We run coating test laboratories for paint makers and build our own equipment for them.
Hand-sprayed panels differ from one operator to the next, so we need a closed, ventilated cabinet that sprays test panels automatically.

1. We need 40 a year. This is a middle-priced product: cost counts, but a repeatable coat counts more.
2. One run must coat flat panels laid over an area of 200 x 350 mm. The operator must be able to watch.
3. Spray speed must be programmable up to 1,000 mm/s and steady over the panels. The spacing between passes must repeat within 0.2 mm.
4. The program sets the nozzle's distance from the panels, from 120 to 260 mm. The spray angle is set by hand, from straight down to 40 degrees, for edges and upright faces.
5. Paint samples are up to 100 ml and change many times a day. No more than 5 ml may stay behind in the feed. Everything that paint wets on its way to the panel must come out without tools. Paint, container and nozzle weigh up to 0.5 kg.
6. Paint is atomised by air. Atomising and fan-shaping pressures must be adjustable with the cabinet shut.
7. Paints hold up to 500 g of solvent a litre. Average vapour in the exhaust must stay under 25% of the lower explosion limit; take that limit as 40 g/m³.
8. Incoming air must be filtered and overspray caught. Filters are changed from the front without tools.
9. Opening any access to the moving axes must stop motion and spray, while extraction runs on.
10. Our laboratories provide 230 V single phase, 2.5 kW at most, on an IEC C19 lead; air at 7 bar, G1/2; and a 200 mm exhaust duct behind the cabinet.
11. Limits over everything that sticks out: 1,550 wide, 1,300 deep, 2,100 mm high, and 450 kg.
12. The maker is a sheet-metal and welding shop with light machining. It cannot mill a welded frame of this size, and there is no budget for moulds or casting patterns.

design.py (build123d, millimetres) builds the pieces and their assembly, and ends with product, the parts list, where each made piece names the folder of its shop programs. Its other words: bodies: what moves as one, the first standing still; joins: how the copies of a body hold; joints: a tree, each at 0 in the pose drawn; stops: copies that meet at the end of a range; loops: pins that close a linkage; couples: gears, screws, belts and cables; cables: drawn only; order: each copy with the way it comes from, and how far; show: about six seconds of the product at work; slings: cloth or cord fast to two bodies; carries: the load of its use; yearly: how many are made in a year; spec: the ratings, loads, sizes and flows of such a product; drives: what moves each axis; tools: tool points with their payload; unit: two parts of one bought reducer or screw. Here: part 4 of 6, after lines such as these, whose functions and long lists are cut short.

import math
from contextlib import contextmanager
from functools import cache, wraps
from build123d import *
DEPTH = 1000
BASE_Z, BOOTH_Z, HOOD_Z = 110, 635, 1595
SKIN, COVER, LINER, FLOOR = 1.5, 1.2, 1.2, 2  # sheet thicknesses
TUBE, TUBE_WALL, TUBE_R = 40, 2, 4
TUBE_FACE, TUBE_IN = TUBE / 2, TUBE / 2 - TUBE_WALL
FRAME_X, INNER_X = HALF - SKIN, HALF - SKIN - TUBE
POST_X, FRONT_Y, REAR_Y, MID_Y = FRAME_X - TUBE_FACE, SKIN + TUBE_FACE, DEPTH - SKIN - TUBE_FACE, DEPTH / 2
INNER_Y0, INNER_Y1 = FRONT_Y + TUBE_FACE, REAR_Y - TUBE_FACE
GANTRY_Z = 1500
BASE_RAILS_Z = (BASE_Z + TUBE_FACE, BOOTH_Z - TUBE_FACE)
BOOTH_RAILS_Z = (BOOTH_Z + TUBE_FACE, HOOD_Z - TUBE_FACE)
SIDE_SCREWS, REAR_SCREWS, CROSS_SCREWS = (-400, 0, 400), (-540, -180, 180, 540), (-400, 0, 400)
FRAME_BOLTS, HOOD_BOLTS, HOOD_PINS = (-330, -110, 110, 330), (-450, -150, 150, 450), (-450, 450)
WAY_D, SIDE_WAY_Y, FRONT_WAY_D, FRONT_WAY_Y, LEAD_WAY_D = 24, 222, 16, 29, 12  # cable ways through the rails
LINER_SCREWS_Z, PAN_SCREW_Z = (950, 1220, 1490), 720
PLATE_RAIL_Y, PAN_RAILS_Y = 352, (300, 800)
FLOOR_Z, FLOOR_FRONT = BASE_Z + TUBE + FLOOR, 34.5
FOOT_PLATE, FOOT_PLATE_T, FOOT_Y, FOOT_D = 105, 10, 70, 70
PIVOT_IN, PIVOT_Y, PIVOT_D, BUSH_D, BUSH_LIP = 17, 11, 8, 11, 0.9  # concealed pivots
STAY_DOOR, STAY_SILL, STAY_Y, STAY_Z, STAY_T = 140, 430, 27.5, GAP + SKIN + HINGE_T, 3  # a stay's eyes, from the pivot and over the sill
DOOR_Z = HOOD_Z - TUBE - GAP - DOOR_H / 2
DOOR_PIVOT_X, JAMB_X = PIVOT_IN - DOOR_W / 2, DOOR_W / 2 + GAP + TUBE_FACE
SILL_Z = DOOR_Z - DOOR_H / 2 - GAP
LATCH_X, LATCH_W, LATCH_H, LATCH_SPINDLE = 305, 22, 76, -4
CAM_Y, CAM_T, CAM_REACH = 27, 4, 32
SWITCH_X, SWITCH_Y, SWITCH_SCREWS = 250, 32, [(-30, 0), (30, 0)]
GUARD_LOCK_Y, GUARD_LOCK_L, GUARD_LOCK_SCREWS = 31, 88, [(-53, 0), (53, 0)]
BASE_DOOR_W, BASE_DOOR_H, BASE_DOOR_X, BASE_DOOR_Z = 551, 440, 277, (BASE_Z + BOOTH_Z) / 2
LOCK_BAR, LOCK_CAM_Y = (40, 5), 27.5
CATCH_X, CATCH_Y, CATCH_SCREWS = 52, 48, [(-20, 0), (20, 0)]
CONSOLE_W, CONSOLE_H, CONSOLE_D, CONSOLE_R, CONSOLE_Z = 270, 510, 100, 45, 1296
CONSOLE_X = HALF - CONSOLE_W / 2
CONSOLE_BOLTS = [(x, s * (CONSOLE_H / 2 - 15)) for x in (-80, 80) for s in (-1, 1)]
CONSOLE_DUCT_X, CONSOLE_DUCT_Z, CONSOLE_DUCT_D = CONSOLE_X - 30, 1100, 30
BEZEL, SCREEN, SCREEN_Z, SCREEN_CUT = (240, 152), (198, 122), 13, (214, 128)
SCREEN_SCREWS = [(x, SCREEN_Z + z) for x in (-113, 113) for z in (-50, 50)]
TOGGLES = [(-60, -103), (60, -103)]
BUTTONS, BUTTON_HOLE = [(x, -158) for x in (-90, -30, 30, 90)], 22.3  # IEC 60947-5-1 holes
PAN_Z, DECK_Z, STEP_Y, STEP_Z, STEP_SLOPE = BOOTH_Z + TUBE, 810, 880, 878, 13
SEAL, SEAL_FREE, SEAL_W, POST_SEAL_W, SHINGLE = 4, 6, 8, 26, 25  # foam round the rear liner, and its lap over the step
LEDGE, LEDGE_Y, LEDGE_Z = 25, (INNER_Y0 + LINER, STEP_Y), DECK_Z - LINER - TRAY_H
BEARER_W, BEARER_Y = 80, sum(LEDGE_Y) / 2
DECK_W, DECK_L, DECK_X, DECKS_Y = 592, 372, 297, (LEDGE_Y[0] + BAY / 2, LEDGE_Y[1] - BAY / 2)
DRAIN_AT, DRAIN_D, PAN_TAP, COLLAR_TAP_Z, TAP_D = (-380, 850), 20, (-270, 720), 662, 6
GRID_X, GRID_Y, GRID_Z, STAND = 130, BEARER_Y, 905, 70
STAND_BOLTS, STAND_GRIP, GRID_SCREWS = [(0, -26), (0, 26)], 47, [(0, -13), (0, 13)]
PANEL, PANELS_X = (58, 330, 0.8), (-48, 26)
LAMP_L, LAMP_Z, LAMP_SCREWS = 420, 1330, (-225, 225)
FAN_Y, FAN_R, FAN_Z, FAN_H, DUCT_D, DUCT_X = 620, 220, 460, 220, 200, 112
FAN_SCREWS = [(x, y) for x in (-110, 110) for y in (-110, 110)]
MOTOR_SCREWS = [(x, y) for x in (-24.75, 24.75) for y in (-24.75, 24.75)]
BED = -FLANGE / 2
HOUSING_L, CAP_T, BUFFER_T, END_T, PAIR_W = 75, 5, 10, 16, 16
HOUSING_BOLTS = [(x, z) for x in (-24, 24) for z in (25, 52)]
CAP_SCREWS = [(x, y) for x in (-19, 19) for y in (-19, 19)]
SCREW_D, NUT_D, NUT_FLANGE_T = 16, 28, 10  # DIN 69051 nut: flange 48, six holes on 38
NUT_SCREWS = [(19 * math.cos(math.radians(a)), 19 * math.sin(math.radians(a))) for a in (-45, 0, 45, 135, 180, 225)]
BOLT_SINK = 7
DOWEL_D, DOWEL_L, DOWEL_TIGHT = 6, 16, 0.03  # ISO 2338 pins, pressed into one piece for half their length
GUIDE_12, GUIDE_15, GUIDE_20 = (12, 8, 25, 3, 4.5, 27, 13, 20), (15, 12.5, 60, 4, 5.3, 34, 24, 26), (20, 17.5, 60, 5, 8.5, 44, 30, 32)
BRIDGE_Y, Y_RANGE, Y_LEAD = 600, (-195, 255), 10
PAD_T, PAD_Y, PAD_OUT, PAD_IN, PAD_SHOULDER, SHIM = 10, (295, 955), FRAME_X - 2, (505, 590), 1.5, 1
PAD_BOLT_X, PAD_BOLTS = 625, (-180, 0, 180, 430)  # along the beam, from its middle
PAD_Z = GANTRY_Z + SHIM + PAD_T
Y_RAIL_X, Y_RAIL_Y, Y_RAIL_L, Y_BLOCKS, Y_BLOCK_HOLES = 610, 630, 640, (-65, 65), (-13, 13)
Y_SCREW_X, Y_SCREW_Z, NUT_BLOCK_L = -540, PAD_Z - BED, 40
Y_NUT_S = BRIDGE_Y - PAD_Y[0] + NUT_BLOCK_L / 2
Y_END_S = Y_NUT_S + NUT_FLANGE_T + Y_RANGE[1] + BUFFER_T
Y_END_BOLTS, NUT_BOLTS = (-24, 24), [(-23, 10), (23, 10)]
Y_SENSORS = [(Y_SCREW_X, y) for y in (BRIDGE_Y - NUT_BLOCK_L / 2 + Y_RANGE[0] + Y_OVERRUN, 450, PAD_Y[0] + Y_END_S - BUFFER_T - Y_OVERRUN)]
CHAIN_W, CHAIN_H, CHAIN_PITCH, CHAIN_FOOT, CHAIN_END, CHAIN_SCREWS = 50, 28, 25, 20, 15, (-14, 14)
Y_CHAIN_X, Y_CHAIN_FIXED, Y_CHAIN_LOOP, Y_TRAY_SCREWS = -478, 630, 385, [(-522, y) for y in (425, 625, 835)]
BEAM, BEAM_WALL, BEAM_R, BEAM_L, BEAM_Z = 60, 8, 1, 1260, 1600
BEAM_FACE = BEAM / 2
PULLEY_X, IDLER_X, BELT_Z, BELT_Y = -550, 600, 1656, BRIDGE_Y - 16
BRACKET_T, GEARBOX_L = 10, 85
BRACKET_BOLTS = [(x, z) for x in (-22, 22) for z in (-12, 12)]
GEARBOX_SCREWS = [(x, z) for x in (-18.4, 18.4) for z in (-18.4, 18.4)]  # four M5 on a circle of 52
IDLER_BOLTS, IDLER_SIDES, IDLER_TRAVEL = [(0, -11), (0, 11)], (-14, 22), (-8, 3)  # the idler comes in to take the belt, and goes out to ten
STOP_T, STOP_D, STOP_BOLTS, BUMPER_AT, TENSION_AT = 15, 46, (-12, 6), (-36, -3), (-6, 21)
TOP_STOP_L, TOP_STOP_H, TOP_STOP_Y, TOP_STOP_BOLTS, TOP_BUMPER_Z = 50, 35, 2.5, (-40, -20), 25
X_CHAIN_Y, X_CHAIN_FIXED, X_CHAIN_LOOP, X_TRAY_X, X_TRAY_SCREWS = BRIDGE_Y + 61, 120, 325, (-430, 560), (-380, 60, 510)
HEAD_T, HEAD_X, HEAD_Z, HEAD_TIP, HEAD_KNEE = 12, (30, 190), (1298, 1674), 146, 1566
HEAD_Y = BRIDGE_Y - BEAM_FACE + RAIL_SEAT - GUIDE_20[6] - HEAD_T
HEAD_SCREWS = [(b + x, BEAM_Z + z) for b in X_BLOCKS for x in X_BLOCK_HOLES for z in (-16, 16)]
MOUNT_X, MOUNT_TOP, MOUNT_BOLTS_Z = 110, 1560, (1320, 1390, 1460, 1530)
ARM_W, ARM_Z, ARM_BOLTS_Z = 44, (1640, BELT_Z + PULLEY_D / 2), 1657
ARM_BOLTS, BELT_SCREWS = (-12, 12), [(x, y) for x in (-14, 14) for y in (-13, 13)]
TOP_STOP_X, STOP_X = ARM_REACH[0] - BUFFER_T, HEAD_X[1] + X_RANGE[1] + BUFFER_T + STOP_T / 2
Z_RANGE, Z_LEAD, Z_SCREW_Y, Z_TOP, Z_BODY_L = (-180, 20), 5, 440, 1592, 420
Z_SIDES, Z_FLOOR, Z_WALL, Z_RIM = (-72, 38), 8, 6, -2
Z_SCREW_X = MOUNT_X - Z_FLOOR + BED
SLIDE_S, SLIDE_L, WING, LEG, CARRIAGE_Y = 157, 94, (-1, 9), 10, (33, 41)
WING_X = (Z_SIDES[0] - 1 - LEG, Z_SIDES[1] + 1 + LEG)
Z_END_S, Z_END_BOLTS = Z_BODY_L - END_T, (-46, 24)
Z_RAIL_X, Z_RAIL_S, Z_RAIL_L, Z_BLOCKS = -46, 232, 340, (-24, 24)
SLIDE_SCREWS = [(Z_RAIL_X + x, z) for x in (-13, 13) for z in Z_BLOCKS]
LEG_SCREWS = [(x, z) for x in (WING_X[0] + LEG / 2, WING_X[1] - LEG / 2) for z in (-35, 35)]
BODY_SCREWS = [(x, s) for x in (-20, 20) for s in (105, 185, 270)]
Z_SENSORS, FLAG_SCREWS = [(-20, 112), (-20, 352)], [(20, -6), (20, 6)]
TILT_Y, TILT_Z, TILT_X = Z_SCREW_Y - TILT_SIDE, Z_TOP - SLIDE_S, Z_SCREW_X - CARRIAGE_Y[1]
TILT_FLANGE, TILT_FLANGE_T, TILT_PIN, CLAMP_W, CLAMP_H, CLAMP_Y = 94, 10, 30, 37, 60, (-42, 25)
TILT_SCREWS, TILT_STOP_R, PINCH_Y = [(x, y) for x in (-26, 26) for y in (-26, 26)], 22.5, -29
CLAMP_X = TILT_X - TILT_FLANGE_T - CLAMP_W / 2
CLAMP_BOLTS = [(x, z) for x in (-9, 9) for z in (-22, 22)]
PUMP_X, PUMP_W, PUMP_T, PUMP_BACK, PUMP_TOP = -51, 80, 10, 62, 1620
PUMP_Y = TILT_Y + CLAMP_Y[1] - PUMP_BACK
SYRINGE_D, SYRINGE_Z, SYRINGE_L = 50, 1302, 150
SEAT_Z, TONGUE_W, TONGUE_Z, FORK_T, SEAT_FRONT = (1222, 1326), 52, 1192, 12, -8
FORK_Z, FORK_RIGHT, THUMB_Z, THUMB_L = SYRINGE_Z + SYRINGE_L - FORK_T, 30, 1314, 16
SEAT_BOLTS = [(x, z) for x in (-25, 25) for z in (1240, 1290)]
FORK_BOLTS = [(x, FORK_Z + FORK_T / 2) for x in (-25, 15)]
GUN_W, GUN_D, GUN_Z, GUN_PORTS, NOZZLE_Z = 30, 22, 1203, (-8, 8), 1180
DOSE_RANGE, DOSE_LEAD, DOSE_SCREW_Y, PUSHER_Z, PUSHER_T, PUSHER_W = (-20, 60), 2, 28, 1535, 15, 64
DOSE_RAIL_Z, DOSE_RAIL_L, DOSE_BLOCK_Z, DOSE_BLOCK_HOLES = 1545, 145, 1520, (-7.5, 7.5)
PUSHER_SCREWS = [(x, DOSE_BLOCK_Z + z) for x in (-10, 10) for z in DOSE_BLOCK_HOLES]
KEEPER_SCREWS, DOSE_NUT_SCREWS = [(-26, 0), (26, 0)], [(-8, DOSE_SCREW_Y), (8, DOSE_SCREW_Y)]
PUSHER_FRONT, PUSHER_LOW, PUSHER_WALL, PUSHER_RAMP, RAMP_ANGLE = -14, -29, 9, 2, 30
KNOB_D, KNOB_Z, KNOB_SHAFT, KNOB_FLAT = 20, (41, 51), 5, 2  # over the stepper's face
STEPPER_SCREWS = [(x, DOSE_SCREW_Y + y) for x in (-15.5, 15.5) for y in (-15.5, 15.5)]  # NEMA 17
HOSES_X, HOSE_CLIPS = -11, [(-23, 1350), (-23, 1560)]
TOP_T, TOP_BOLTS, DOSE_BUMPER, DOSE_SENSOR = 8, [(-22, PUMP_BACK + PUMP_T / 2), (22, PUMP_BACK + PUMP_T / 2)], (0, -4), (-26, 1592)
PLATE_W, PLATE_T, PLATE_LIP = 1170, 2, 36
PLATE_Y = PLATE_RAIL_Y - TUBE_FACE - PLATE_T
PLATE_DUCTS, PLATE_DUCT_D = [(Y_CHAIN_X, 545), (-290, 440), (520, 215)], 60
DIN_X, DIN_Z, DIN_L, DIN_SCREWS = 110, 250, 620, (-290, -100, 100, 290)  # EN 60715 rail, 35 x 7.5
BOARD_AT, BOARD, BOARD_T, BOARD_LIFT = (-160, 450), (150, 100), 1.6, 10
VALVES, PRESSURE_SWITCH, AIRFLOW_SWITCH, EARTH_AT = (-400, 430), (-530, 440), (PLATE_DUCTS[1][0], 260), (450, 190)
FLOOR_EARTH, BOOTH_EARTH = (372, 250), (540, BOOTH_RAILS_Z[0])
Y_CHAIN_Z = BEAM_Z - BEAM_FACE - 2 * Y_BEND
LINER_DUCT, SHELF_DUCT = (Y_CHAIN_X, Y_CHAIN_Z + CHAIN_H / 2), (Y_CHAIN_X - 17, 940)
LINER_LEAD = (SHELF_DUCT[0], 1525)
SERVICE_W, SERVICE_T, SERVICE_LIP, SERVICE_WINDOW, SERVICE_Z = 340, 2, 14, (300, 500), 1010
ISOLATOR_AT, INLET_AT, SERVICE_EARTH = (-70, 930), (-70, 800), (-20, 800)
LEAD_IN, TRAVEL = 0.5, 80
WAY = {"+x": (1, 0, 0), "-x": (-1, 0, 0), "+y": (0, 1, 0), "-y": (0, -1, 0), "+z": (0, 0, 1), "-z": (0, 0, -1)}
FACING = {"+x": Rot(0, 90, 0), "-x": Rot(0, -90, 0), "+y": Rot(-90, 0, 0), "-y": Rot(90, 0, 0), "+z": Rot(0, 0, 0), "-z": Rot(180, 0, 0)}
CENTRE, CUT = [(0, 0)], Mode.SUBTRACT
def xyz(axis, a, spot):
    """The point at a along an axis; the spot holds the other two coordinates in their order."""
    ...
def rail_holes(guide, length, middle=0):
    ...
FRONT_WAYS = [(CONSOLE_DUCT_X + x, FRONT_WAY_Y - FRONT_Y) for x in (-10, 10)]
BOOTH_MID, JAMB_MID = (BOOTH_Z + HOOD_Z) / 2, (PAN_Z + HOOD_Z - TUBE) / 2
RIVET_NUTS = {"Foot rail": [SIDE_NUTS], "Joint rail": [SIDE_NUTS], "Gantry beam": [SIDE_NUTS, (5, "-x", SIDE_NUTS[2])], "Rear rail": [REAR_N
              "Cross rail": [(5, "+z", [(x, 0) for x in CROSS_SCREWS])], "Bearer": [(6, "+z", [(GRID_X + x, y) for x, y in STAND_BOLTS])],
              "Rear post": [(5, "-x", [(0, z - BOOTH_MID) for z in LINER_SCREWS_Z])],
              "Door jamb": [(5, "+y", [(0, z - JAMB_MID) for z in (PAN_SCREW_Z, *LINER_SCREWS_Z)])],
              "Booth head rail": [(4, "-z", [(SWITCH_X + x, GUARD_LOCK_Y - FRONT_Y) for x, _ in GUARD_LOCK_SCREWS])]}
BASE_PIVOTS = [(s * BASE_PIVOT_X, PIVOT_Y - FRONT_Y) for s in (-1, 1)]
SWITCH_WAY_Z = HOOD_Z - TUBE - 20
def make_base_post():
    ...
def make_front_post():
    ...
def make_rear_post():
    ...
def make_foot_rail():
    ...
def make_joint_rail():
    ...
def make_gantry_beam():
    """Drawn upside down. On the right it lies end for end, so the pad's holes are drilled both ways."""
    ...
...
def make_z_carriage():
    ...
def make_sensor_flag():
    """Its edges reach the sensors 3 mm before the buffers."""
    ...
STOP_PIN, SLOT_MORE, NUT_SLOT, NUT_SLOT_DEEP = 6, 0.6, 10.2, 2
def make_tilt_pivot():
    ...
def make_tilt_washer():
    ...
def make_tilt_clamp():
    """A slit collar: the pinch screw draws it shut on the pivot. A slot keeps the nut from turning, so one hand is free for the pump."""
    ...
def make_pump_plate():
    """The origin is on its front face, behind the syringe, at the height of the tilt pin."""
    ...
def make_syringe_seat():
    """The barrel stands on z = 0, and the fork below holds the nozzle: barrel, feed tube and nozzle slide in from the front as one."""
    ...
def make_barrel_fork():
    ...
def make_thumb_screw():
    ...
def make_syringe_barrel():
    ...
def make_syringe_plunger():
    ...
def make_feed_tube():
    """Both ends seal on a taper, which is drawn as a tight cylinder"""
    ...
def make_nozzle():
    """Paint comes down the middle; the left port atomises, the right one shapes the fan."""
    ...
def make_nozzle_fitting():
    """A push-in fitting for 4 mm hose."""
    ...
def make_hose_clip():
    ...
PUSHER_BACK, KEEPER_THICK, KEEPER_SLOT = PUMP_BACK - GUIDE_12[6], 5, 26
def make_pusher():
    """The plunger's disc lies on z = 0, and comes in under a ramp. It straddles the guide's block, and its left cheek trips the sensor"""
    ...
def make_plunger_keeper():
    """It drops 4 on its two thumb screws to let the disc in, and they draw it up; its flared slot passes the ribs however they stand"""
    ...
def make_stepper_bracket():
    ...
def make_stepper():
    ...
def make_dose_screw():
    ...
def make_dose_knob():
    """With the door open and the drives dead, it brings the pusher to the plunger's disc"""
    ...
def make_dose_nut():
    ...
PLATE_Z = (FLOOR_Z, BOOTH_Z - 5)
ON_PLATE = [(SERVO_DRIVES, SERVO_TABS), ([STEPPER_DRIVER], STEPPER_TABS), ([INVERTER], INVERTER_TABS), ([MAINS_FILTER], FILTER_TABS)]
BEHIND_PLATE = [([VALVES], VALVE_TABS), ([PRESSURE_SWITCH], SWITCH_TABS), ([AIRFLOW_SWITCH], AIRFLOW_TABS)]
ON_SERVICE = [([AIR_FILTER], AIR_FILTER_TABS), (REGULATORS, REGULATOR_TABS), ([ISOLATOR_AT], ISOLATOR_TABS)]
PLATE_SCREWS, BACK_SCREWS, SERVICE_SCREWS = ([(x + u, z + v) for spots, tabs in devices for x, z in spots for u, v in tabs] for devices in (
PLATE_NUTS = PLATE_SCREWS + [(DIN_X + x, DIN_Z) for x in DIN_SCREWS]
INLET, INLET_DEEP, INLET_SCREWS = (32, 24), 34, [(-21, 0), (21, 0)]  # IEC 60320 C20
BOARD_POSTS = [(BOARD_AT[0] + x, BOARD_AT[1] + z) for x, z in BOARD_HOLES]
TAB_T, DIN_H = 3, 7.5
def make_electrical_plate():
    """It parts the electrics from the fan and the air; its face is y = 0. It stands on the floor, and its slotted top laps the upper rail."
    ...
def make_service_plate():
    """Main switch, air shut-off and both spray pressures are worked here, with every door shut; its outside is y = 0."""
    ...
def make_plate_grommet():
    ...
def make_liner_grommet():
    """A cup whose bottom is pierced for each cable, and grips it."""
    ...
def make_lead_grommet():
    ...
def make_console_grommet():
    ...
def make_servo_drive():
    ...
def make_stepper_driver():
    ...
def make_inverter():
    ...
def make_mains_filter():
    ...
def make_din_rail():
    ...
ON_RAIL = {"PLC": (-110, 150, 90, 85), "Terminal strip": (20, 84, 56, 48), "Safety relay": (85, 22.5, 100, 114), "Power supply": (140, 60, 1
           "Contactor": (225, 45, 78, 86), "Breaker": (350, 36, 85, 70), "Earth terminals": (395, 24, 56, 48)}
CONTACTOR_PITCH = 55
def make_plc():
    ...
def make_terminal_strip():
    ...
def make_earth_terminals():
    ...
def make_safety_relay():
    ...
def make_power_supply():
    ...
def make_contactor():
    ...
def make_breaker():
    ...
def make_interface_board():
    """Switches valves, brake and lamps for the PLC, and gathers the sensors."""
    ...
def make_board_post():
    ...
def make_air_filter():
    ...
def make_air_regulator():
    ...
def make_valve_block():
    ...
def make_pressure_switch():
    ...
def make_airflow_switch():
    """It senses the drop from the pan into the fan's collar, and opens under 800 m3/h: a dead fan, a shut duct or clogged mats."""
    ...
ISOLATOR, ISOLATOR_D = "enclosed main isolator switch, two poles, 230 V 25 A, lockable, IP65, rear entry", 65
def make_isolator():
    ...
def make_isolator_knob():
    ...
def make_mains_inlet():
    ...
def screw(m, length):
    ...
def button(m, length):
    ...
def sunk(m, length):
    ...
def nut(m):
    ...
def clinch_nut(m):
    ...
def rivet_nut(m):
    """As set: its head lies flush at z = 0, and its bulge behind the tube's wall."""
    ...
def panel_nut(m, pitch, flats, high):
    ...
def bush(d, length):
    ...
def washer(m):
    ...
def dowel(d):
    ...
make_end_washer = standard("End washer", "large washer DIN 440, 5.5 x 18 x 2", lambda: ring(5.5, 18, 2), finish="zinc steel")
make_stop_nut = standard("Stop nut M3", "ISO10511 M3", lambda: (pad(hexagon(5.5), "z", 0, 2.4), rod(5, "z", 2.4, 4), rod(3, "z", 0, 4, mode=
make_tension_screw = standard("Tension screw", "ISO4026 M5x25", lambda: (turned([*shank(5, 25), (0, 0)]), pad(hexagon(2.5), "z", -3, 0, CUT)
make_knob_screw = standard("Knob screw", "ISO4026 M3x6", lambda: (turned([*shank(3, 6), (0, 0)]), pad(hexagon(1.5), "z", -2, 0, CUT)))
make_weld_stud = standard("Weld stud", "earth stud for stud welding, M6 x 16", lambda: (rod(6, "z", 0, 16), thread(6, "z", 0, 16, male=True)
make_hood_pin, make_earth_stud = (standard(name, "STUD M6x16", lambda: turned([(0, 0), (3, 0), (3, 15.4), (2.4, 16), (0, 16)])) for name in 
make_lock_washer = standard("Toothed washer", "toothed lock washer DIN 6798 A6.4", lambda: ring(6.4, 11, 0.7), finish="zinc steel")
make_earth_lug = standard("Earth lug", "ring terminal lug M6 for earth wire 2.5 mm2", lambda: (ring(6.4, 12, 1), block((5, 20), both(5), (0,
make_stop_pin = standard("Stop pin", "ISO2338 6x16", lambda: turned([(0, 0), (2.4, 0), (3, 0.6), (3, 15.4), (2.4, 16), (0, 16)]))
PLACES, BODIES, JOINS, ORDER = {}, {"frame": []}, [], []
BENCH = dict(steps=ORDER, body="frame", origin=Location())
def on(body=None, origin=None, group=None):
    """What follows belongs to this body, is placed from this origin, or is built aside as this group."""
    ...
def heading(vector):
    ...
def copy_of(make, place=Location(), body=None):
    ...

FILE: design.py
def step(copies, way, travel=TRAVEL):
    """way: the side that they come from, or the straight moves that take them out."""
    moves = {"from": heading(WAY[way]), "travel": travel} if isinstance(way, str) else {"path": [heading(m) for m in way]}
    BENCH["steps"].append({"put": list(copies), **moves})
    return copies


def put(make, way, *places, travel=TRAVEL, body=None):
    copies = step([copy_of(make, place, body) for place in places or [Location()]], way, travel)
    return copies if len(copies) > 1 else copies[0]


def fix(make, way, a, spots=CENTRE, by=(0, 0), travel=TRAVEL, then=None, body=None):
    """Parts along z, such as screws, that stand on the face at a and come from that side; then: the rest of their way out."""
    places = [Pos(*xyz(way[1], a, (u + by[0], v + by[1]))) * FACING[way] for u, v in spots]
    return put(make, [[travel * v for v in WAY[way]], *then] if then else way, *places, travel=travel, body=body)


def laid(make, place, how):
    """A belt or a sealant, which has no way in."""
    BENCH["steps"].append({"put": [name := copy_of(make, place)], "in_place": how})
    return name


def join(kind, first, *others):
    many = lambda c: [c] if isinstance(c, str) else c
    JOINS.extend([a, b, kind] for a in many(first) for other in others for b in many(other))


def pairs(kind, first, second):
    JOINS.extend([a, b, kind] for a, b in zip(first, second))


SIDES, ABOUT_Z, OVER = (-1, 1), Rot(0, 0, 180), Rot(180, 0, 0)
OUT = {-1: "-x", 1: "+x"}


def sided(s, x, y, z):
    return Pos(s * x, y, z) * (ABOUT_Z if s < 0 else Location())


def fit(group, way, travel=TRAVEL):
    step(["@" + group], way, travel)


def unit(way, *parts, travel=TRAVEL):
    """The parts of a bought unit, each as (piece, place) or (piece, place, body), go in together."""
    return step([copy_of(*part) for part in parts], way, travel)


def clinch(sheet, m, way, a, spots=CENTRE, by=(0, 0), **way_out):
    join("press", fix(clinch_nut(m), way, a, spots, by, **way_out), sheet)


def rivet_nuts(copies):
    """They are set in the tubes among these copies, after coating."""
    for make, places in list(PLACES.items()):
        for count, place in enumerate(places, 1):
            if (name := f"{make.name}-{count}") in copies:
                for m, way, spots in RIVET_NUTS.get(make.name, []):
                    with on(origin=place):
                        join("crimp", fix(rivet_nut(m), way, TUBE_FACE * sum(WAY[way]), spots), name)


def earth_lug(way, a, spot):
    """On a stud, on metal that is masked from the coat."""
    for make, lift in ((make_lock_washer, 0), (make_earth_lug, 0.7), (nut(6), 1.7)):
        fix(make, way, a + lift * sum(WAY[way]), [spot])


def stay_block(sill, pivot_x, z):
    join("weld", put(make_stay_block, "+z", Pos(*stay_eyes(pivot_x)[0], z + STAY_Z / 2) * Rot(0, 0, 180 * (pivot_x < 0))), sill)


def catch(spot, z, **way_out):
    fix(make_door_catch, "+z", z, [spot], **way_out)
    fix(button(4, 10), "+z", z + 5, CATCH_SCREWS, spot, **way_out)


def frame_ring(z, middle, side, fronts, rears, crossing, cross_ys):
    """The lowest rails and the four posts of a frame, MIG welded. fronts and rears: the post, and the rail between the posts."""
    left = put(side, "+z", sided(-1, POST_X, MID_Y, z))
    cross = put(crossing, "+x", *[Pos(0, y, z) for y in cross_ys])
    right = put(side, "+x", sided(1, POST_X, MID_Y, z))
    join("weld", cross, left, right)
    posts = []
    for (post, rail), y, way in ((fronts, FRONT_Y, "-y"), (rears, REAR_Y, "+y")):
        pair = put(post, way, *[sided(s, POST_X, y, middle) for s in SIDES])
        pairs("weld", pair, (left, right))
        between = put(rail, way, Pos(0, y, z))
        join("weld", between, pair)
        posts.append((pair, between))
    return left, right, *posts


def frame_top(side, z, front, rear, z_ends, front_posts, rear_posts):
    sides = put(side, "+z", *[sided(s, POST_X, MID_Y, z) * OVER for s in SIDES], travel=160)
    pairs("weld", sides + sides, front_posts + rear_posts)
    head = put(front, "+z", Pos(0, FRONT_Y, z_ends))
    join("weld", head, front_posts)
    join("weld", put(rear, "+z", Pos(0, REAR_Y, z_ends)), rear_posts)
    return sides, head

def base():
    low, top = BASE_RAILS_Z
    left, right, (front, sill), (rear, rear_rail) = frame_ring(low, BASE_DOOR_Z, make_foot_rail, (make_base_post, make_base_sill_rail), (make_base_post, make_rear_rail), make_cross_rail, [PLATE_RAIL_Y])
    fan_rail = put(make_carrying_rail, "+z", Pos(0, FAN_Y, low))
    join("weld", fan_rail, left, right)
    with on(group="floor"):
        floor = put(make_floor, "+z", Pos(0, MID_Y, FLOOR_Z - FLOOR))
        clinch(floor, 6, "-z", FLOOR_Z - FLOOR, FAN_SCREWS, (0, FAN_Y))
        clinch(floor, 4, "-z", FLOOR_Z - FLOOR, CATCH_NUTS)
        join("press", fix(make_earth_stud, "+z", FLOOR_Z - FLOOR, [FLOOR_EARTH]), floor)
    fit("floor", "+z", 520)
    join("weld", floor, left, right, sill, rear_rail, fan_rail)
    for x, _ in BASE_PIVOTS:
        stay_block(sill, x, low + TUBE_FACE)
    sides, head = frame_top(make_joint_rail, top, make_base_head_rail, make_rear_rail, top, front, rear)
    join("weld", put(make_cross_rail, "+z", Pos(0, PLATE_RAIL_Y, top) * FACING["-y"]), sides)
    join("weld", put(make_lock_bar, "-y", Pos(0, LOCK_CAM_Y - 0.5 - LOCK_BAR[1] / 2, BASE_DOOR_Z)), sill, head)
    z = BASE_Z - FOOT_PLATE_T / 2
    corners = [Pos(-FRAME_X, SKIN, z), Pos(FRAME_X, SKIN, z) * Rot(0, 180, 0), Pos(-FRAME_X, DEPTH - SKIN, z) * OVER, Pos(FRAME_X, DEPTH - SKIN, z) * ABOUT_Z]
    plates = put(make_foot_plate, "-z", *corners)
    pairs("weld", plates + plates, [left, right, left, right, sill, sill, rear_rail, rear_rail])
    join("weld", put(make_base_front, "-y", Pos(0, 0, BASE_DOOR_Z)), front, sill, head)  # stitch welded from behind
    rivet_nuts(BODIES["frame"][:])
    earth_lug("+z", FLOOR_Z, FLOOR_EARTH)
    for k, place in enumerate(Pos(s * POST_X, y, 0) for s in SIDES for y in (FOOT_Y, DEPTH - FOOT_Y)):
        with on(group=f"foot {k + 1}"):
            unit("+z", (make_foot, place), (make_foot_pad, place))
            put(nut(16), "+z", place * Pos(0, 0, BASE_Z - FOOT_PLATE_T - 14.8))
        fit(f"foot {k + 1}", "-z")
    fan, _ = unit("+y", (make_fan, Pos(0, FAN_Y, FLOOR_Z)), (make_fan_impeller, Pos(0, FAN_Y, FAN_Z - FAN_H / 2), "impeller"), travel=650)
    fix(screw(6, 12), "+z", FLOOR_Z + 4, FAN_SCREWS, (0, FAN_Y))
    connector = put(make_duct_connector, "+z", Pos(0, FAN_Y, FAN_Z + FAN_H / 2 + 2))
    join("clamp", connector, fan)
    for s in SIDES:
        catch((s * CATCH_X, CATCH_Y), FLOOR_Z)
    pivots = [(x, PIVOT_Y) for x, _ in BASE_PIVOTS]
    join("press", fix(make_pivot_bush, "+z", low + TUBE_FACE, pivots), sill)
    join("press", fix(make_pivot_bush, "-z", top - TUBE_FACE, pivots), head)
    return sides, head, connector


def devices(makes, listed, way, y=0):
    for make, (spots, _) in zip(makes, listed):
        put(make, way, *[Pos(x, y, z) * Rot(0, 0, 180 * (way == "+y")) for x, z in spots])


def electrical_plate():
    with on(group="electrical plate", origin=Pos(0, PLATE_Y, 0)):
        plate = put(make_electrical_plate, "+z")
        clinch(plate, 4, "+y", PLATE_T, PLATE_NUTS)
        clinch(plate, 4, "-y", 0, BACK_SCREWS)
        join("press", fix(make_board_post, "-y", PLATE_T, BOARD_POSTS), plate)
        join("press", fix(make_earth_stud, "-y", PLATE_T, [EARTH_AT]), plate)
        earth_lug("-y", 0, EARTH_AT)
        join("snap", fix(make_plate_grommet, "-y", 0, PLATE_DUCTS), plate)
        devices((make_servo_drive, make_stepper_driver, make_inverter, make_mains_filter), ON_PLATE, "-y")
        fix(screw(4, 8), "-y", -TAB_T, PLATE_SCREWS, travel=200)
        devices((make_valve_block, make_pressure_switch, make_airflow_switch), BEHIND_PLATE, "+y", PLATE_T)
        fix(screw(4, 8), "+y", PLATE_T + TAB_T, BACK_SCREWS)
        rail = put(make_din_rail, "-y", Pos(DIN_X, 0, DIN_Z))
        fix(button(4, 6), "-y", -1, [(DIN_X + x, DIN_Z) for x in DIN_SCREWS])
        fix(make_interface_board, "-y", -BOARD_LIFT, [BOARD_AT])
        fix(screw(3, 6), "-y", -BOARD_LIFT - BOARD_T, BOARD_POSTS)
    fit("electrical plate", [(0, 0, 2), (0, -65, 0), (0, 0, 500)])
    fix(button(5, 16), "+z", PLATE_Z[0] + PLATE_T, [(x, PLATE_RAIL_Y) for x in CROSS_SCREWS], travel=30, then=[(1300, 0, 0)])
    fix(button(5, 16), "-y", PLATE_Y, [(x, BASE_RAILS_Z[1]) for x in CROSS_SCREWS])
    for make, shift in ((make_plc, 0), (make_terminal_strip, 0), (make_safety_relay, 0), (make_power_supply, 0), (make_contactor, 0), (make_contactor, CONTACTOR_PITCH), (make_breaker, 0), (make_earth_terminals, 0)):
        join("snap", put(make, "-y", Pos(ON_RAIL[make.name][0] + shift, PLATE_Y, DIN_Z)), rail)


SERVICE = Pos(FRAME_X, MID_Y, 0) * Rot(0, 0, 90)


def booth_frame(base_sides, base_head):
    low, top = BOOTH_RAILS_Z
    first = len(BODIES["frame"])
    with on(group="booth frame"):
        _, right, (front, sill), (rear, rear_rail) = frame_ring(low, BOOTH_MID, make_joint_rail, (make_front_post, make_booth_sill_rail), (make_rear_post, make_rear_rail), make_carrying_rail, PAN_RAILS_Y)
        join("weld", fix(make_weld_stud, "-y", INNER_Y1, [BOOTH_EARTH]), rear_rail)
        jambs = put(make_door_jamb, "+z", *[Pos(s * JAMB_X, FRONT_Y, JAMB_MID) for s in SIDES])
        door_sill = put(make_door_sill, "-y", Pos(0, FRONT_Y, SILL_Z - TUBE_FACE))
        beams, head = frame_top(make_gantry_beam, GANTRY_Z - TUBE_FACE, make_booth_head_rail, make_rear_head_rail, top, front, rear)
        join("weld", jambs, sill, door_sill, head)
        stay_block(door_sill, DOOR_PIVOT_X, SILL_Z)
        join("weld", put(make_latch_keeper, "-x", Pos(JAMB_X - TUBE_FACE, CAM_Y, DOOR_Z + LATCH_SPINDLE)), jambs[1])
        with on(group="service plate", origin=SERVICE):
            plate = put(make_service_plate, "+z")
            clinch(plate, 4, "+y", SERVICE_T, SERVICE_SCREWS)
            join("press", fix(make_earth_stud, "+y", 0, [SERVICE_EARTH]), plate)
        fit("service plate", "+x")
        join("weld", plate, right, beams[1])
        skin = put(make_booth_front, "-y", Pos(0, 0, DOOR_Z))
        join("weld", skin, front, sill, jambs, head)  # stitch welded from behind
        rivet_nuts(BODIES["frame"][first:])
        for s, beam in zip(SIDES, beams):
            join("crimp", fix(rivet_nut(6), "+z", GANTRY_Z, [(s * PAD_BOLT_X, MID_Y + y) for y in PAD_BOLTS], travel=120), beam)
        earth_lug("-y", INNER_Y1, BOOTH_EARTH)
    fit("booth frame", "+z")
    bolts = [(s * POST_X, MID_Y + y) for s in SIDES for y in FRAME_BOLTS]
    fix(screw(10, 16), "+z", BOOTH_Z + TUBE_WALL, bolts)
    for side in (bolts[:len(FRAME_BOLTS)], bolts[len(FRAME_BOLTS):]):
        fix(nut(10), "-z", BOOTH_Z - TUBE_WALL, side)
    join("press", fix(make_pivot_bush, "+z", SILL_Z, [(DOOR_PIVOT_X, PIVOT_Y)]), door_sill)
    join("press", fix(make_pivot_bush, "-z", HOOD_Z - TUBE, [(DOOR_PIVOT_X, PIVOT_Y)]), head)
    put(make_guard_lock, "-z", Pos(SWITCH_X, GUARD_LOCK_Y, HOOD_Z - TUBE))
    fix(screw(4, 20), "-z", HOOD_Z - TUBE - 12, GUARD_LOCK_SCREWS, (SWITCH_X, GUARD_LOCK_Y))
    ways = [(s * POST_X, SIDE_WAY_Y) for s in SIDES] + [(POST_X, DEPTH - SIDE_WAY_Y)]
    pairs("snap", fix(bush(WAY_D, 2 * TUBE), "+z", BOOTH_Z + TUBE, ways, travel=100), base_sides + base_sides[1:])
    join("snap", fix(bush(WAY_D, TUBE), "+z", GANTRY_Z, ways[:1]), beams[0])
    join("snap", fix(bush(FRONT_WAY_D, 2 * TUBE), "+z", BOOTH_Z + TUBE, FRONT_WAYS, (0, FRONT_Y), travel=100), base_head)
    join("snap", fix(bush(LEAD_WAY_D, TUBE), "+x", JAMB_X + TUBE_FACE, [(FRONT_WAY_Y, SWITCH_WAY_Z)]), jambs[1])
    join("snap", fix(make_console_grommet, "+y", SKIN, [(CONSOLE_DUCT_X, CONSOLE_DUCT_Z)]), skin)


def service():
    with on(origin=SERVICE):
        earth_lug("+y", SERVICE_T, SERVICE_EARTH)
        devices((make_air_filter, make_air_regulator, make_isolator), ON_SERVICE, "-y")
        fix(screw(4, 8), "-y", -TAB_T, SERVICE_SCREWS, travel=120)
        fix(make_isolator_knob, "-y", -ISOLATOR_D, [ISOLATOR_AT])
        fix(make_mains_inlet, "-y", 0, [INLET_AT])
        fix(button(3, 12), "-y", -4, INLET_SCREWS, INLET_AT)
        fix(make_stop_nut, "+y", SERVICE_T, INLET_SCREWS, INLET_AT)


def console():
    face = lambda spot: Pos(*xyz("y", -CONSOLE_D, spot)) * FACING["-y"]
    behind = SKIN - CONSOLE_D
    with on(group="console", origin=Pos(CONSOLE_X, 0, CONSOLE_Z)):
        shell = put(make_console_shell, "+z")
        for s in SIDES:
            join("weld", put(make_console_cheek, OUT[s], Pos(s * (CONSOLE_W - SKIN) / 2, 0, 0)), shell)  # TIG welded and ground
        for s, spots in zip(SIDES, (CONSOLE_BOLTS[::2], CONSOLE_BOLTS[1::2])):
            clinch(shell, 6, "-y", -SKIN, spots, travel=10, then=[(0, 0, -s * 50), (0, 60, 0)])
        join("glue", *unit("-y", (make_touchscreen, face((0, SCREEN_Z))), (make_screen_glass, face((0, SCREEN_Z)))))  # bonded as sold
        fix(screw(3, 6), "+y", behind, SCREEN_SCREWS, travel=120)
        kinds = ((make_working_button, make_working_lens), (make_start_button, make_start_cap), (make_selector, make_selector_knob), (make_stop_button, make_stop_mushroom))
        for (body, top), spot in zip(kinds, BUTTONS):
            unit("-y", (body, face(spot)), (top, face(spot)))
        fix(panel_nut(22, 1, 26, 5), "+y", behind, BUTTONS, travel=120)
        put(make_toggle, "+y", *map(face, TOGGLES), travel=120)
        fix(panel_nut(6, 0.75, 10, 2.5), "-y", -CONSOLE_D, TOGGLES)
    fit("console", "-y")
    fix(screw(6, 10), "+y", SKIN, CONSOLE_BOLTS, (CONSOLE_X, CONSOLE_Z))


def drip_pan():
    """It is TIG welded shut, and tested full of water. Returns its collar, and each bay's two ledges."""
    bays = []
    with on(group="pan"):
        pan = put(make_pan, "+z", Pos(0, 0, PAN_Z))
        collar = put(make_pan_collar, "-z", Pos(0, FAN_Y, PAN_Z))
        join("weld", collar, pan, put(make_fan_guard, "+z", Pos(0, FAN_Y, PAN_Z + COLLAR_Z[1]), travel=200), fix(make_pressure_tap, "-x", -DUCT_D / 2, [(FAN_Y, COLLAR_TAP_Z)]))
        join("weld", pan, fix(make_pressure_tap, "+y", PAN_REAR, [PAN_TAP]), fix(make_drain_socket, "-z", PAN_Z, [DRAIN_AT]))
        ends = [put(make_pan_end, OUT[s], Pos(s * (INNER_X + LINER / 2), 0, PAN_Z)) for s in SIDES]
        bearer = put(make_bearer, "+z", Pos(0, BEARER_Y, DECK_Z - TUBE_FACE), travel=170)
        join("weld", ends, pan, bearer)
        for side, wall_y, middle_y in zip(SIDES, LEDGE_Y, DECKS_Y):
            turn = Rot(0, 0, 180 * (side > 0))
            ledges = put(make_ledge, "+z", Pos(0, wall_y, LEDGE_Z) * turn, Pos(0, BEARER_Y + side * BEARER_W / 2, LEDGE_Z - LINER) * turn * OVER, travel=200)
            pairs("weld", ledges, (pan, bearer))  # plug welded
            for s, end in zip(SIDES, ends):
                outer, middle = put(make_side_ledge, "+z", *[Pos(x, middle_y, LEDGE_Z) * Rot(0, 0, angle) for x, angle in ((s * INNER_X, s * 90), (0, -s * 90))], travel=200)
                join("weld", outer, end)
                join("weld", middle, ledges)
            bays.append(ledges)
        rivet_nuts([bearer])
        fix(make_drain_plug, "-z", PAN_Z - SOCKET_L, [DRAIN_AT])
    fit("pan", [(0, 0, 115), (-1300, 0, 0)])
    fix(button(5, 12), "+y", INNER_Y0 + LINER, PAN_SCREWS)
    return collar, bays


def rear_liner():
    under_lap = Pos(0, *on_step(INNER_Y1 - SHINGLE + SEAL_W, SEAL)) * Rot(STEP_SLOPE, 0, 0) * OVER
    with on(group="rear liner"):
        liner = put(make_rear_liner, "+y", Pos(0, INNER_Y1, 0))
        seals = [put(make_post_seal, OUT[s], Pos(s * (LINER_X + SEAL_FREE / 2), INNER_Y1, 0)) for s in SIDES]
        seals += [put(make_cross_seal, "+z", Pos(0, INNER_Y1 + TUBE_R + SEAL_W / 2, LINER_Z[1])), put(make_cross_seal, "-z", under_lap)]
        join("glue", seals, liner)  # self-adhesive
    fit("rear liner", [(0, -130, 0), (0, 0, 750)])
    for s in SIDES:
        fix(button(5, 16), OUT[-s], s * (LINER_X - LINER), [(REAR_Y, z) for z in LINER_SCREWS_Z])
    return liner


def lining(connector):
    collar, bays = drip_pan()
    join("clamp", connector, collar)
    rear, front = rear_liner(), put(make_front_liner, "+z", Pos(0, INNER_Y0, DOOR_Z), travel=820)
    fix(button(5, 12), "+y", INNER_Y0 + LINER, [(s * JAMB_X, z) for s in SIDES for z in LINER_SCREWS_Z])
    join("snap", fix(make_blanking_plug, "+y", INNER_Y0 + LINER, CONSOLE_BOLTS, (CONSOLE_X, CONSOLE_Z)), front)
    wall_x = INNER_X - LINER
    for s in SIDES:
        liner = put(make_side_liner, [(0, 0, 10), (-s * 150, 0, 0), (0, 0, 850)], Pos(s * (INNER_X - LINER / 2), 0, 0))
        fix(button(5, 12), OUT[-s], s * wall_x, [(MID_Y + y, GANTRY_Z - TUBE_FACE) for y in SIDE_SCREWS])
        for make, other, y, angle in ((make_front_bead, front, INNER_Y0 + LINER, 45 + 45 * s), (make_rear_bead, rear, INNER_Y1, 225 - 45 * s)):
            join("glue", laid(make, Pos(s * wall_x, y, 0) * Rot(0, 0, angle), "poured"), liner, other)
        fix(make_lamp, OUT[-s], s * wall_x, [(MID_Y, LAMP_Z)])
        lamp_screws = [(MID_Y + y, LAMP_Z) for y in LAMP_SCREWS]
        fix(button(5, 12), OUT[-s], s * (wall_x - 4), lamp_screws)
        fix(nut(5), OUT[s], s * INNER_X, lamp_screws)
    join("snap", [fix(make_liner_grommet, "-y", INNER_Y1, [LINER_DUCT]), fix(make_lead_grommet, "-y", INNER_Y1, [LINER_LEAD])], rear)
    for side, y, ledges in zip(SIDES, DECKS_Y, bays):
        for s in SIDES:
            way, x = [(0, 0, 55), (-s * 150, -side * 20, 0), (0, 0, 820)], s * DECK_X
            filter_tray = put(make_exhaust_tray, way, Pos(x, y, LEDGE_Z))
            join("rests", filter_tray, ledges)
            join("rests", put(make_exhaust_mat, way, Pos(x, y, LEDGE_Z + LINER)), filter_tray)
            join("rests", put(make_deck, way, Pos(x, y, DECK_Z) * OVER), filter_tray)
    put(make_grid_stand, "+z", Pos(GRID_X, GRID_Y, DECK_Z))
    fix(screw(6, 60), "+z", DECK_Z + STAND_GRIP, STAND_BOLTS, (GRID_X, GRID_Y), travel=120)
    grid = put(make_panel_grid, "+z", Pos(GRID_X, GRID_Y, GRID_Z))
    fix(sunk(4, 12), "+z", GRID_Z, GRID_SCREWS, (GRID_X, GRID_Y))
    join("rests", put(make_test_panel, "+z", *[Pos(GRID_X + x, GRID_Y, GRID_Z) for x in PANELS_X]), grid)


def guide(spec, length, make_rail, make_block, blocks, body, screw_length, travel=TRAVEL):
    """A rail along z on y = 0; its blocks slide on from the end, once it is screwed down."""
    put(make_rail, "+y", travel=travel)
    fix(screw(spec[3], screw_length), "+y", spec[1] - spec[4], [(0, z) for z in rail_holes(spec, length)])
    for z in blocks[::-1]:
        put(make_block, [(0, 0, -length / 2 - z - 45), (0, 130, 0)], Pos(0, 0, z), body=body)


def sensors(way, a, spots, turn=0):
    put(make_sensor, way, *[Pos(*xyz(way[1], a, s)) * FACING[way] * Rot(0, 0, turn) for s in spots])
    fix(screw(3, 8), way, a + 3.5 * sum(WAY[way]), spots)


def screw_drive(axis, makes, carried, nut_s, carrier_s, end_s, plugs):
    """Motor, coupling, bearings and ball screw, built on the bench."""
    make_case, make_rotor, make_screw, make_nut, make_carrier, make_end = makes
    spin, at = f"{axis} screw", lambda s: Pos(0, 0, s)
    with on(group=f"{axis} drive"):
        housing = put(make_bearing_housing, "+z")
        outer, inner = unit("+z", (make_pair_outer_ring, at(PAIR_S)), (make_pair_inner_ring, at(PAIR_S), spin))
        cap = put(make_bearing_cap, "+z", at(HOUSING_L))
        fix(screw(4, 12), "+z", HOUSING_L + CAP_T, CAP_SCREWS)
        join("glue", put(make_buffer_ring, "+z", at(HOUSING_L + CAP_T)), cap)
        with on(group=f"{axis} spindle"):
            shaft, _ = unit("+z", (make_screw, at(0), spin), (make_nut, at(nut_s), carried))
            put(make_carrier, "-z", at(carrier_s), travel=nut_s, body=carried)
            fix(screw(5, 20), "+z", nut_s + NUT_FLANGE_T, NUT_SCREWS, body=carried)
            with on(group=f"{axis} end"):
                end = put(make_end, "+z", at(end_s))
                outer, inner = unit("+z", (make_bearing_outer_ring, at(end_s + 6)), (make_bearing_inner_ring, at(end_s + 6), spin))
                join("press", outer, end)
                join("glue", put(make_buffer_ring, "-z", at(end_s - BUFFER_T)), end)
            fit(f"{axis} end", "+z")
            join("press", inner, shaft)  # by a sleeve on the inner ring, while the screw's bare drive end stands on the anvil
        fit(f"{axis} spindle", "+z")
        put(make_lock_nut, "-z", at(PAIR_S), body=spin)
        coupling = put(make_coupling, "-z", body=spin)
        _, rotor = unit("-z", (make_case, plugs), (make_rotor, plugs, spin))
        fix(screw(3, 12), "+y", HUB_SEAT, [(HUB_SCREW_R, s) for s in HUBS_S], body=spin)
        join("clamp", coupling, shaft, rotor)
        fix(screw(5, 16), "-z", -8, MOTOR_SCREWS, travel=130)


def bolt_down(axis, bed, end_s, end_bolts):
    """Dowels set both bearings in line with the rail."""
    join("press", fix(dowel(DOWEL_D), "+y", BED - DOWEL_L / 2, drive_dowels(end_s), travel=120), bed)
    fit(f"{axis} drive", "+y", 120)
    fix(screw(5, 60), "+y", -BED - BOLT_SINK, HOUSING_BOLTS + [(x, end_s + END_T / 2) for x in end_bolts])


Y_DRIVE = Plane((Y_SCREW_X, PAD_Y[0], Y_SCREW_Z), x_dir=(-1, 0, 0), z_dir=(0, 1, 0)).location
Z_DRIVE = Plane((Z_SCREW_X, Z_SCREW_Y, Z_TOP), x_dir=(0, -1, 0), z_dir=(0, 0, -1)).location
Y_CHAIN = Plane((Y_CHAIN_X, Y_CHAIN_LOOP, Y_CHAIN_Z), x_dir=(0, -1, 0)).location
X_CHAIN = Pos(X_CHAIN_LOOP, X_CHAIN_Y, X_CHAIN_Z)


def chain(place, make_sleeve, make_end, runs, rise, bodies):
    """It is laid in its tray, and each end is screwed down."""
    with on(origin=place):
        ends = [copy_of(make_end, Pos(-run, 0, z), body) for run, z, body in zip(runs, (0, rise), bodies)]
        cloth = copy_of(make_sleeve, body=bodies[0])
        step([cloth, *ends], [(0, 0, 2), (170, 0, 0), (0, 0, 320)])
        join("glue", cloth, ends)  # the last links snap onto the ends, and the sleeve's cuffs are taped on
        for run, z, body, then in zip(runs, (0, rise), bodies, ([(-120, 0, 0), (0, 0, 320)], None)):
            fix(sunk(4, 8), "+z", z + 2.5, [(-run - CHAIN_END - CHAIN_FOOT / 2, y) for y in CHAIN_SCREWS], travel=35, then=then, body=body)


def y_axis():
    pads = []
    for s, make in zip(SIDES, (make_drive_pad, make_idler_pad)):
        put(make_pad_shim, "+z", *[sided(s, POST_X, MID_Y + y, GANTRY_Z) for y in PAD_BOLTS], travel=120)
        pads.append(put(make, "+z", Pos(s * Y_RAIL_X, Y_RAIL_Y, PAD_Z - PAD_T), travel=120))
        fix(screw(6, 20), "+z", PAD_Z + PAD_SHOULDER - BOLT_SINK, [(s * PAD_BOLT_X, MID_Y + y) for y in PAD_BOLTS], travel=120)
        with on(origin=Plane((s * Y_RAIL_X, Y_RAIL_Y, PAD_Z), x_dir=(-1, 0, 0), z_dir=(0, 1, 0)).location):
            guide(GUIDE_15, Y_RAIL_L, make_y_rail, make_y_block, [BRIDGE_Y + y - Y_RAIL_Y for y in Y_BLOCKS], "bridge", 16, 120)
    with on(group="Y chain tray", origin=Pos(Y_CHAIN_X, Y_CHAIN_FIXED, Y_CHAIN_Z)):
        clinch(put(make_y_chain_tray, "+z"), 4, "-z", -FLOOR, [(x, CHAIN_FOOT / 2) for x in CHAIN_SCREWS])
    fit("Y chain tray", [(0, 0, -10), (150, 0, 0), (0, 0, 220)])
    fix(button(5, 12), "-z", Y_TRAY_TOP - FLOOR, Y_TRAY_SCREWS, travel=110, then=[(150, 0, 0), (0, 0, 250)])
    sensors("+z", PAD_Z, Y_SENSORS, -90)
    with on(origin=Y_DRIVE):
        screw_drive("Y", (make_servo_400, make_servo_400_rotor, make_y_screw, make_y_nut, make_y_nut_block, make_y_end_block), "bridge", Y_NUT_S, Y_NUT_S, Y_END_S, Location())
        bolt_down("Y", pads[0], Y_END_S, Y_END_BOLTS)

def z_module():
    middle = Pos(0, 0, SLIDE_S)
    with on(group="Z module", origin=Z_DRIVE):
        channel = put(make_z_body, "+y")
        with on(origin=Z_DRIVE * Pos(Z_RAIL_X, BED, Z_RAIL_S)):
            guide(GUIDE_15, Z_RAIL_L, make_z_rail, make_z_block, [SLIDE_S + z - Z_RAIL_S for z in Z_BLOCKS], "lift", 14)
        screw_drive("Z", (make_servo_200, make_servo_200_rotor, make_z_screw, make_z_nut, make_z_slide, make_z_end_block), "lift", SLIDE_S + SLIDE_L / 2, SLIDE_S, Z_END_S, ABOUT_Z)
        bolt_down("Z", channel, Z_END_S, Z_END_BOLTS)
        fix(screw(4, 20), "+y", WING[1], SLIDE_SCREWS, (0, SLIDE_S), body="lift")
        put(make_z_cover, "+y")
        fix(button(4, 8), "+y", SKIN - BED, Z_COVER_SCREWS)
        for spot, turn in zip(Z_SENSORS, (90, -90)):
            sensors("+x", Z_SIDES[1], [spot], turn)
        with on("lift"):
            put(make_z_carriage, "+y", middle)
            fix(screw(4, 40), "+y", CARRIAGE_Y[1], LEG_SCREWS, (0, SLIDE_S))
            put(make_sensor_flag, "+x", Pos(WING_X[1], 0, SLIDE_S))
            fix(screw(3, 8), "+x", WING_X[1] + LINER, FLAG_SCREWS, (0, SLIDE_S))
    fit("Z module", "-x")
    fix(screw(5, 20), "+x", MOUNT_X + HEAD_T, [(Z_SCREW_Y - x, Z_TOP - s) for x, s in BODY_SCREWS], travel=120)


def pump():
    back, up = PUMP_BACK + PUMP_T, lambda z: Pos(0, 0, z)
    origin = Pos(PUMP_X, PUMP_Y, 0)
    with on("tilt", origin, "pump"):
        put(make_pump_plate, "+z", Pos(0, PUMP_BACK, TILT_Z))
        with on(origin=origin * Pos(0, PUMP_BACK, DOSE_RAIL_Z) * ABOUT_Z):
            guide(GUIDE_12, DOSE_RAIL_L, make_dose_rail, make_dose_block, [DOSE_BLOCK_Z - DOSE_RAIL_Z], "dose", 8)
        sensors("-y", PUMP_BACK, [DOSE_SENSOR])
        fix(make_hose_clip, "+y", back, HOSE_CLIPS)
        fix(screw(3, 12), "+y", back + 7, HOSE_CLIPS)
        put(make_syringe_seat, "-y", up(SYRINGE_Z))
        fix(screw(5, 20), "+y", back, SEAT_BOLTS)
        put(make_barrel_fork, "-y", up(FORK_Z))
        fix(screw(4, 20), "+y", back, FORK_BOLTS)
        with on("dose"):
            put(make_pusher, "-y", up(PUSHER_Z))
            fix(screw(3, 12), "-y", PUSHER_BACK - PUSHER_WALL, PUSHER_SCREWS)
            keeper = put(make_plunger_keeper, "-y", up(PUSHER_Z))
            fix(make_thumb_screw, "-z", PUSHER_Z - KEEPER_THICK, KEEPER_SCREWS, travel=30, then=[(0, -TRAVEL, 0)])
            put(make_dose_nut, "+z", Pos(0, DOSE_SCREW_Y, PUSHER_Z + PUSHER_T))
            fix(screw(3, 10), "+z", PUSHER_Z + PUSHER_T + 3.5, DOSE_NUT_SCREWS)
        with on(group="dose drive"):
            put(make_stepper_bracket, "+z", up(PUMP_TOP))
            motor = Pos(0, DOSE_SCREW_Y, PUMP_TOP + TOP_T)
            unit("+z", (make_stepper, motor), (make_dose_screw, motor, "dose screw"), travel=140)
            fix(screw(3, 12), "-z", PUMP_TOP, STEPPER_SCREWS)
            with on("dose screw", origin * motor):
                put(make_dose_knob, "+z")
                fix(make_knob_screw, "+x", KNOB_FLAT + 6, [(0, sum(KNOB_Z) / 2)])
            fix(make_bumper, "-z", PUMP_TOP, [DOSE_BUMPER])
        fit("dose drive", "+z", 140)
        fix(screw(4, 16), "+z", PUMP_TOP + TOP_T, TOP_BOLTS)
        with on(group="syringe"):  # filled and plugged together on the bench, for each paint
            barrel, plunger = unit("+z", (make_syringe_barrel, up(SYRINGE_Z)), (make_syringe_plunger, up(SYRINGE_Z), "dose"))
            feed = put(make_feed_tube, "-z", up(GUN_Z))
            fittings = [(make_nozzle_fitting, Pos(x, -GUN_D / 2, GUN_Z) * FACING["-y"]) for x in GUN_PORTS]
            join("press", feed, barrel, unit("-z", (make_nozzle, up(GUN_Z)), *fittings)[0])
        fit("syringe", "-y")
        join("clamp", keeper, plunger)  # its thumb screws draw the disc against the pusher
        fix(make_thumb_screw, "-x", -SYRINGE_D / 2 - THUMB_L, [(0, THUMB_Z), (0, FORK_Z + FORK_T / 2)])
        fix(make_thumb_screw, "-x", -GUN_W / 2 - THUMB_L, [(0, GUN_Z)])
    fit("pump", "-x", 120)
    fix(screw(5, 20), "+y", PUMP_Y + back, CLAMP_BOLTS, (CLAMP_X, TILT_Z), body="tilt")


def tilt():
    pin, end = (TILT_Y, TILT_Z), TILT_X - TILT_FLANGE_T - CLAMP_W - 0.1
    with on("lift"):
        put(make_tilt_pivot, "-x", Pos(TILT_X, *pin) * FACING["-x"] * Rot(0, 0, -90))
        fix(screw(5, 12), "-x", TILT_X - TILT_FLANGE_T + 5.5, TILT_SCREWS, pin)
    with on("tilt", group="tilt clamp"):
        clamp = put(make_tilt_clamp, "+z", Pos(CLAMP_X, *pin))
        join("press", fix(make_stop_pin, "+x", CLAMP_X + CLAMP_W / 2 - 10, [(0, TILT_STOP_R)], pin), clamp)
        fix(screw(6, 65), "+z", TILT_Z + CLAMP_H / 2, by=(CLAMP_X, TILT_Y + PINCH_Y))
        fix(nut(6), "-z", TILT_Z - CLAMP_H / 2 + NUT_SLOT_DEEP, by=(CLAMP_X, TILT_Y + PINCH_Y))
    fit("tilt clamp", "-x")
    fix(make_tilt_washer, "-x", end, by=pin, body="lift")
    fix(sunk(6, 16), "-x", end - 5, by=pin, body="lift")


def x_drive():
    face, pulley, idler = BRIDGE_Y - BEAM_FACE, (PULLEY_X, BELT_Z), (IDLER_X, BELT_Z)
    along = lambda y, spot: Pos(*xyz("y", y, spot)) * FACING["+y"]
    outside = face - BRACKET_T
    put(make_gearbox_bracket, "-y", Pos(PULLEY_X, face, BEAM_Z))
    fix(screw(6, 20), "-y", outside, BRACKET_BOLTS, (PULLEY_X, BEAM_Z))
    gearbox = along(outside, pulley)
    _, sun, _ = unit("-y", (make_gearbox, gearbox), (make_gearbox_input, gearbox, "X rotor"), (make_gearbox_output, gearbox, "X pulley"))
    fix(screw(5, 12), "+y", face - 5, GEARBOX_SCREWS, pulley)
    motor = along(outside - GEARBOX_L, pulley)
    join("clamp", sun, unit("-y", (make_servo_400, motor), (make_servo_400_rotor, motor, "X rotor"))[1])
    with on("X rotor", gearbox):
        fix(screw(3, 12), "+y", HUB_SEAT, [(HUB_SCREW_R, SUN_HUB)], travel=40)
    fix(screw(5, 16), "-y", outside - GEARBOX_L - 8, MOTOR_SCREWS, pulley, travel=130)
    with on("X pulley"):
        put(make_drive_pulley, "+y", along(BELT_Y, pulley))
        fix(make_end_washer, "+y", BELT_Y + 10, by=pulley)
        fix(screw(5, 12), "+y", BELT_Y + 12, by=pulley)
    put(make_idler_plate, "-y", Pos(IDLER_X, face, BEAM_Z))
    fix(washer(6), "-y", outside, IDLER_BOLTS, (IDLER_X, BEAM_Z))
    fix(screw(6, 20), "-y", outside - 1.6, IDLER_BOLTS, (IDLER_X, BEAM_Z))
    with on(group="idler"):
        wheel = put(make_idler_pulley, "+y", along(BELT_Y, idler), body="X idler")
        for y in (BELT_Y - 8, BELT_Y):
            join("press", wheel, unit("+y", (make_bearing_outer_ring, along(y, idler), "X idler"), (make_bearing_inner_ring, along(y, idler)))[0])
        put(make_idler_sleeve, "-y", along(face, idler))
    fit("idler", "+y")
    fix(make_idler_cap, "+y", BELT_Y + 8, by=idler)
    fix(screw(6, 35), "+y", BELT_Y + 12, by=idler)
    top, stop_y = BEAM_Z + BEAM_FACE, BRIDGE_Y + TOP_STOP_Y
    put(make_top_stop, "+z", Pos(TOP_STOP_X, stop_y, top))
    fix(screw(5, 45), "+z", top + TOP_STOP_H, [(TOP_STOP_X + x, stop_y) for x in TOP_STOP_BOLTS])
    fix(make_bumper, "+x", TOP_STOP_X, [(stop_y, top + TOP_BUMPER_Z)], travel=40)
    put(make_stop_block, "-y", Pos(STOP_X, face, BEAM_Z))
    fix(screw(5, 55), "-y", face - STOP_D, [(STOP_X, BEAM_Z + z) for z in STOP_BOLTS])
    fix(make_bumper, "-x", STOP_X - STOP_T / 2, [BUMPER_AT], (face, BEAM_Z), travel=40)
    fix(make_tension_screw, "-x", IDLER_X + IDLER_SIDES[0] - 25, [TENSION_AT], (face, BEAM_Z))
    laid(make_belt, Pos(PULLEY_X, BELT_Y, BELT_Z), "wound")


def head():
    back = HEAD_Y + HEAD_T
    with on("head"):
        plate = put(make_head_plate, "-y", Pos(MOUNT_X, HEAD_Y, BEAM_Z))
        join("snap", fix(bush(LEAD_WAY_D, HEAD_T), "-y", HEAD_Y, [HEAD_WAY]), plate)
        fix(screw(5, 12), "-y", HEAD_Y + 5.5, HEAD_SCREWS)
        put(make_belt_arm, "+y", Pos(MOUNT_X, back, ARM_Z[1]), travel=200)
        fix(screw(6, 25), "-y", HEAD_Y, [(MOUNT_X + x, ARM_BOLTS_Z) for x in ARM_BOLTS])
        put(make_belt_cap, "+z", Pos(MOUNT_X, BELT_Y, ARM_Z[1]))
        fix(screw(4, 16), "+z", ARM_Z[1] + 7, BELT_SCREWS, (MOUNT_X, BELT_Y))
        put(make_z_mount, "-y", Pos(MOUNT_X, HEAD_Y, BEAM_Z))
        fix(screw(5, 25), "+y", back, MOUNT_BOLTS, (MOUNT_X, BEAM_Z))
        put(make_sensor_box, "+y", Pos(BOX_AT[0], back, BOX_AT[1]))
        fix(screw(4, 12), "+y", back + 4, [(0, z) for z in BOX_SCREWS], BOX_AT)
        z_module()
    tilt()
    pump()
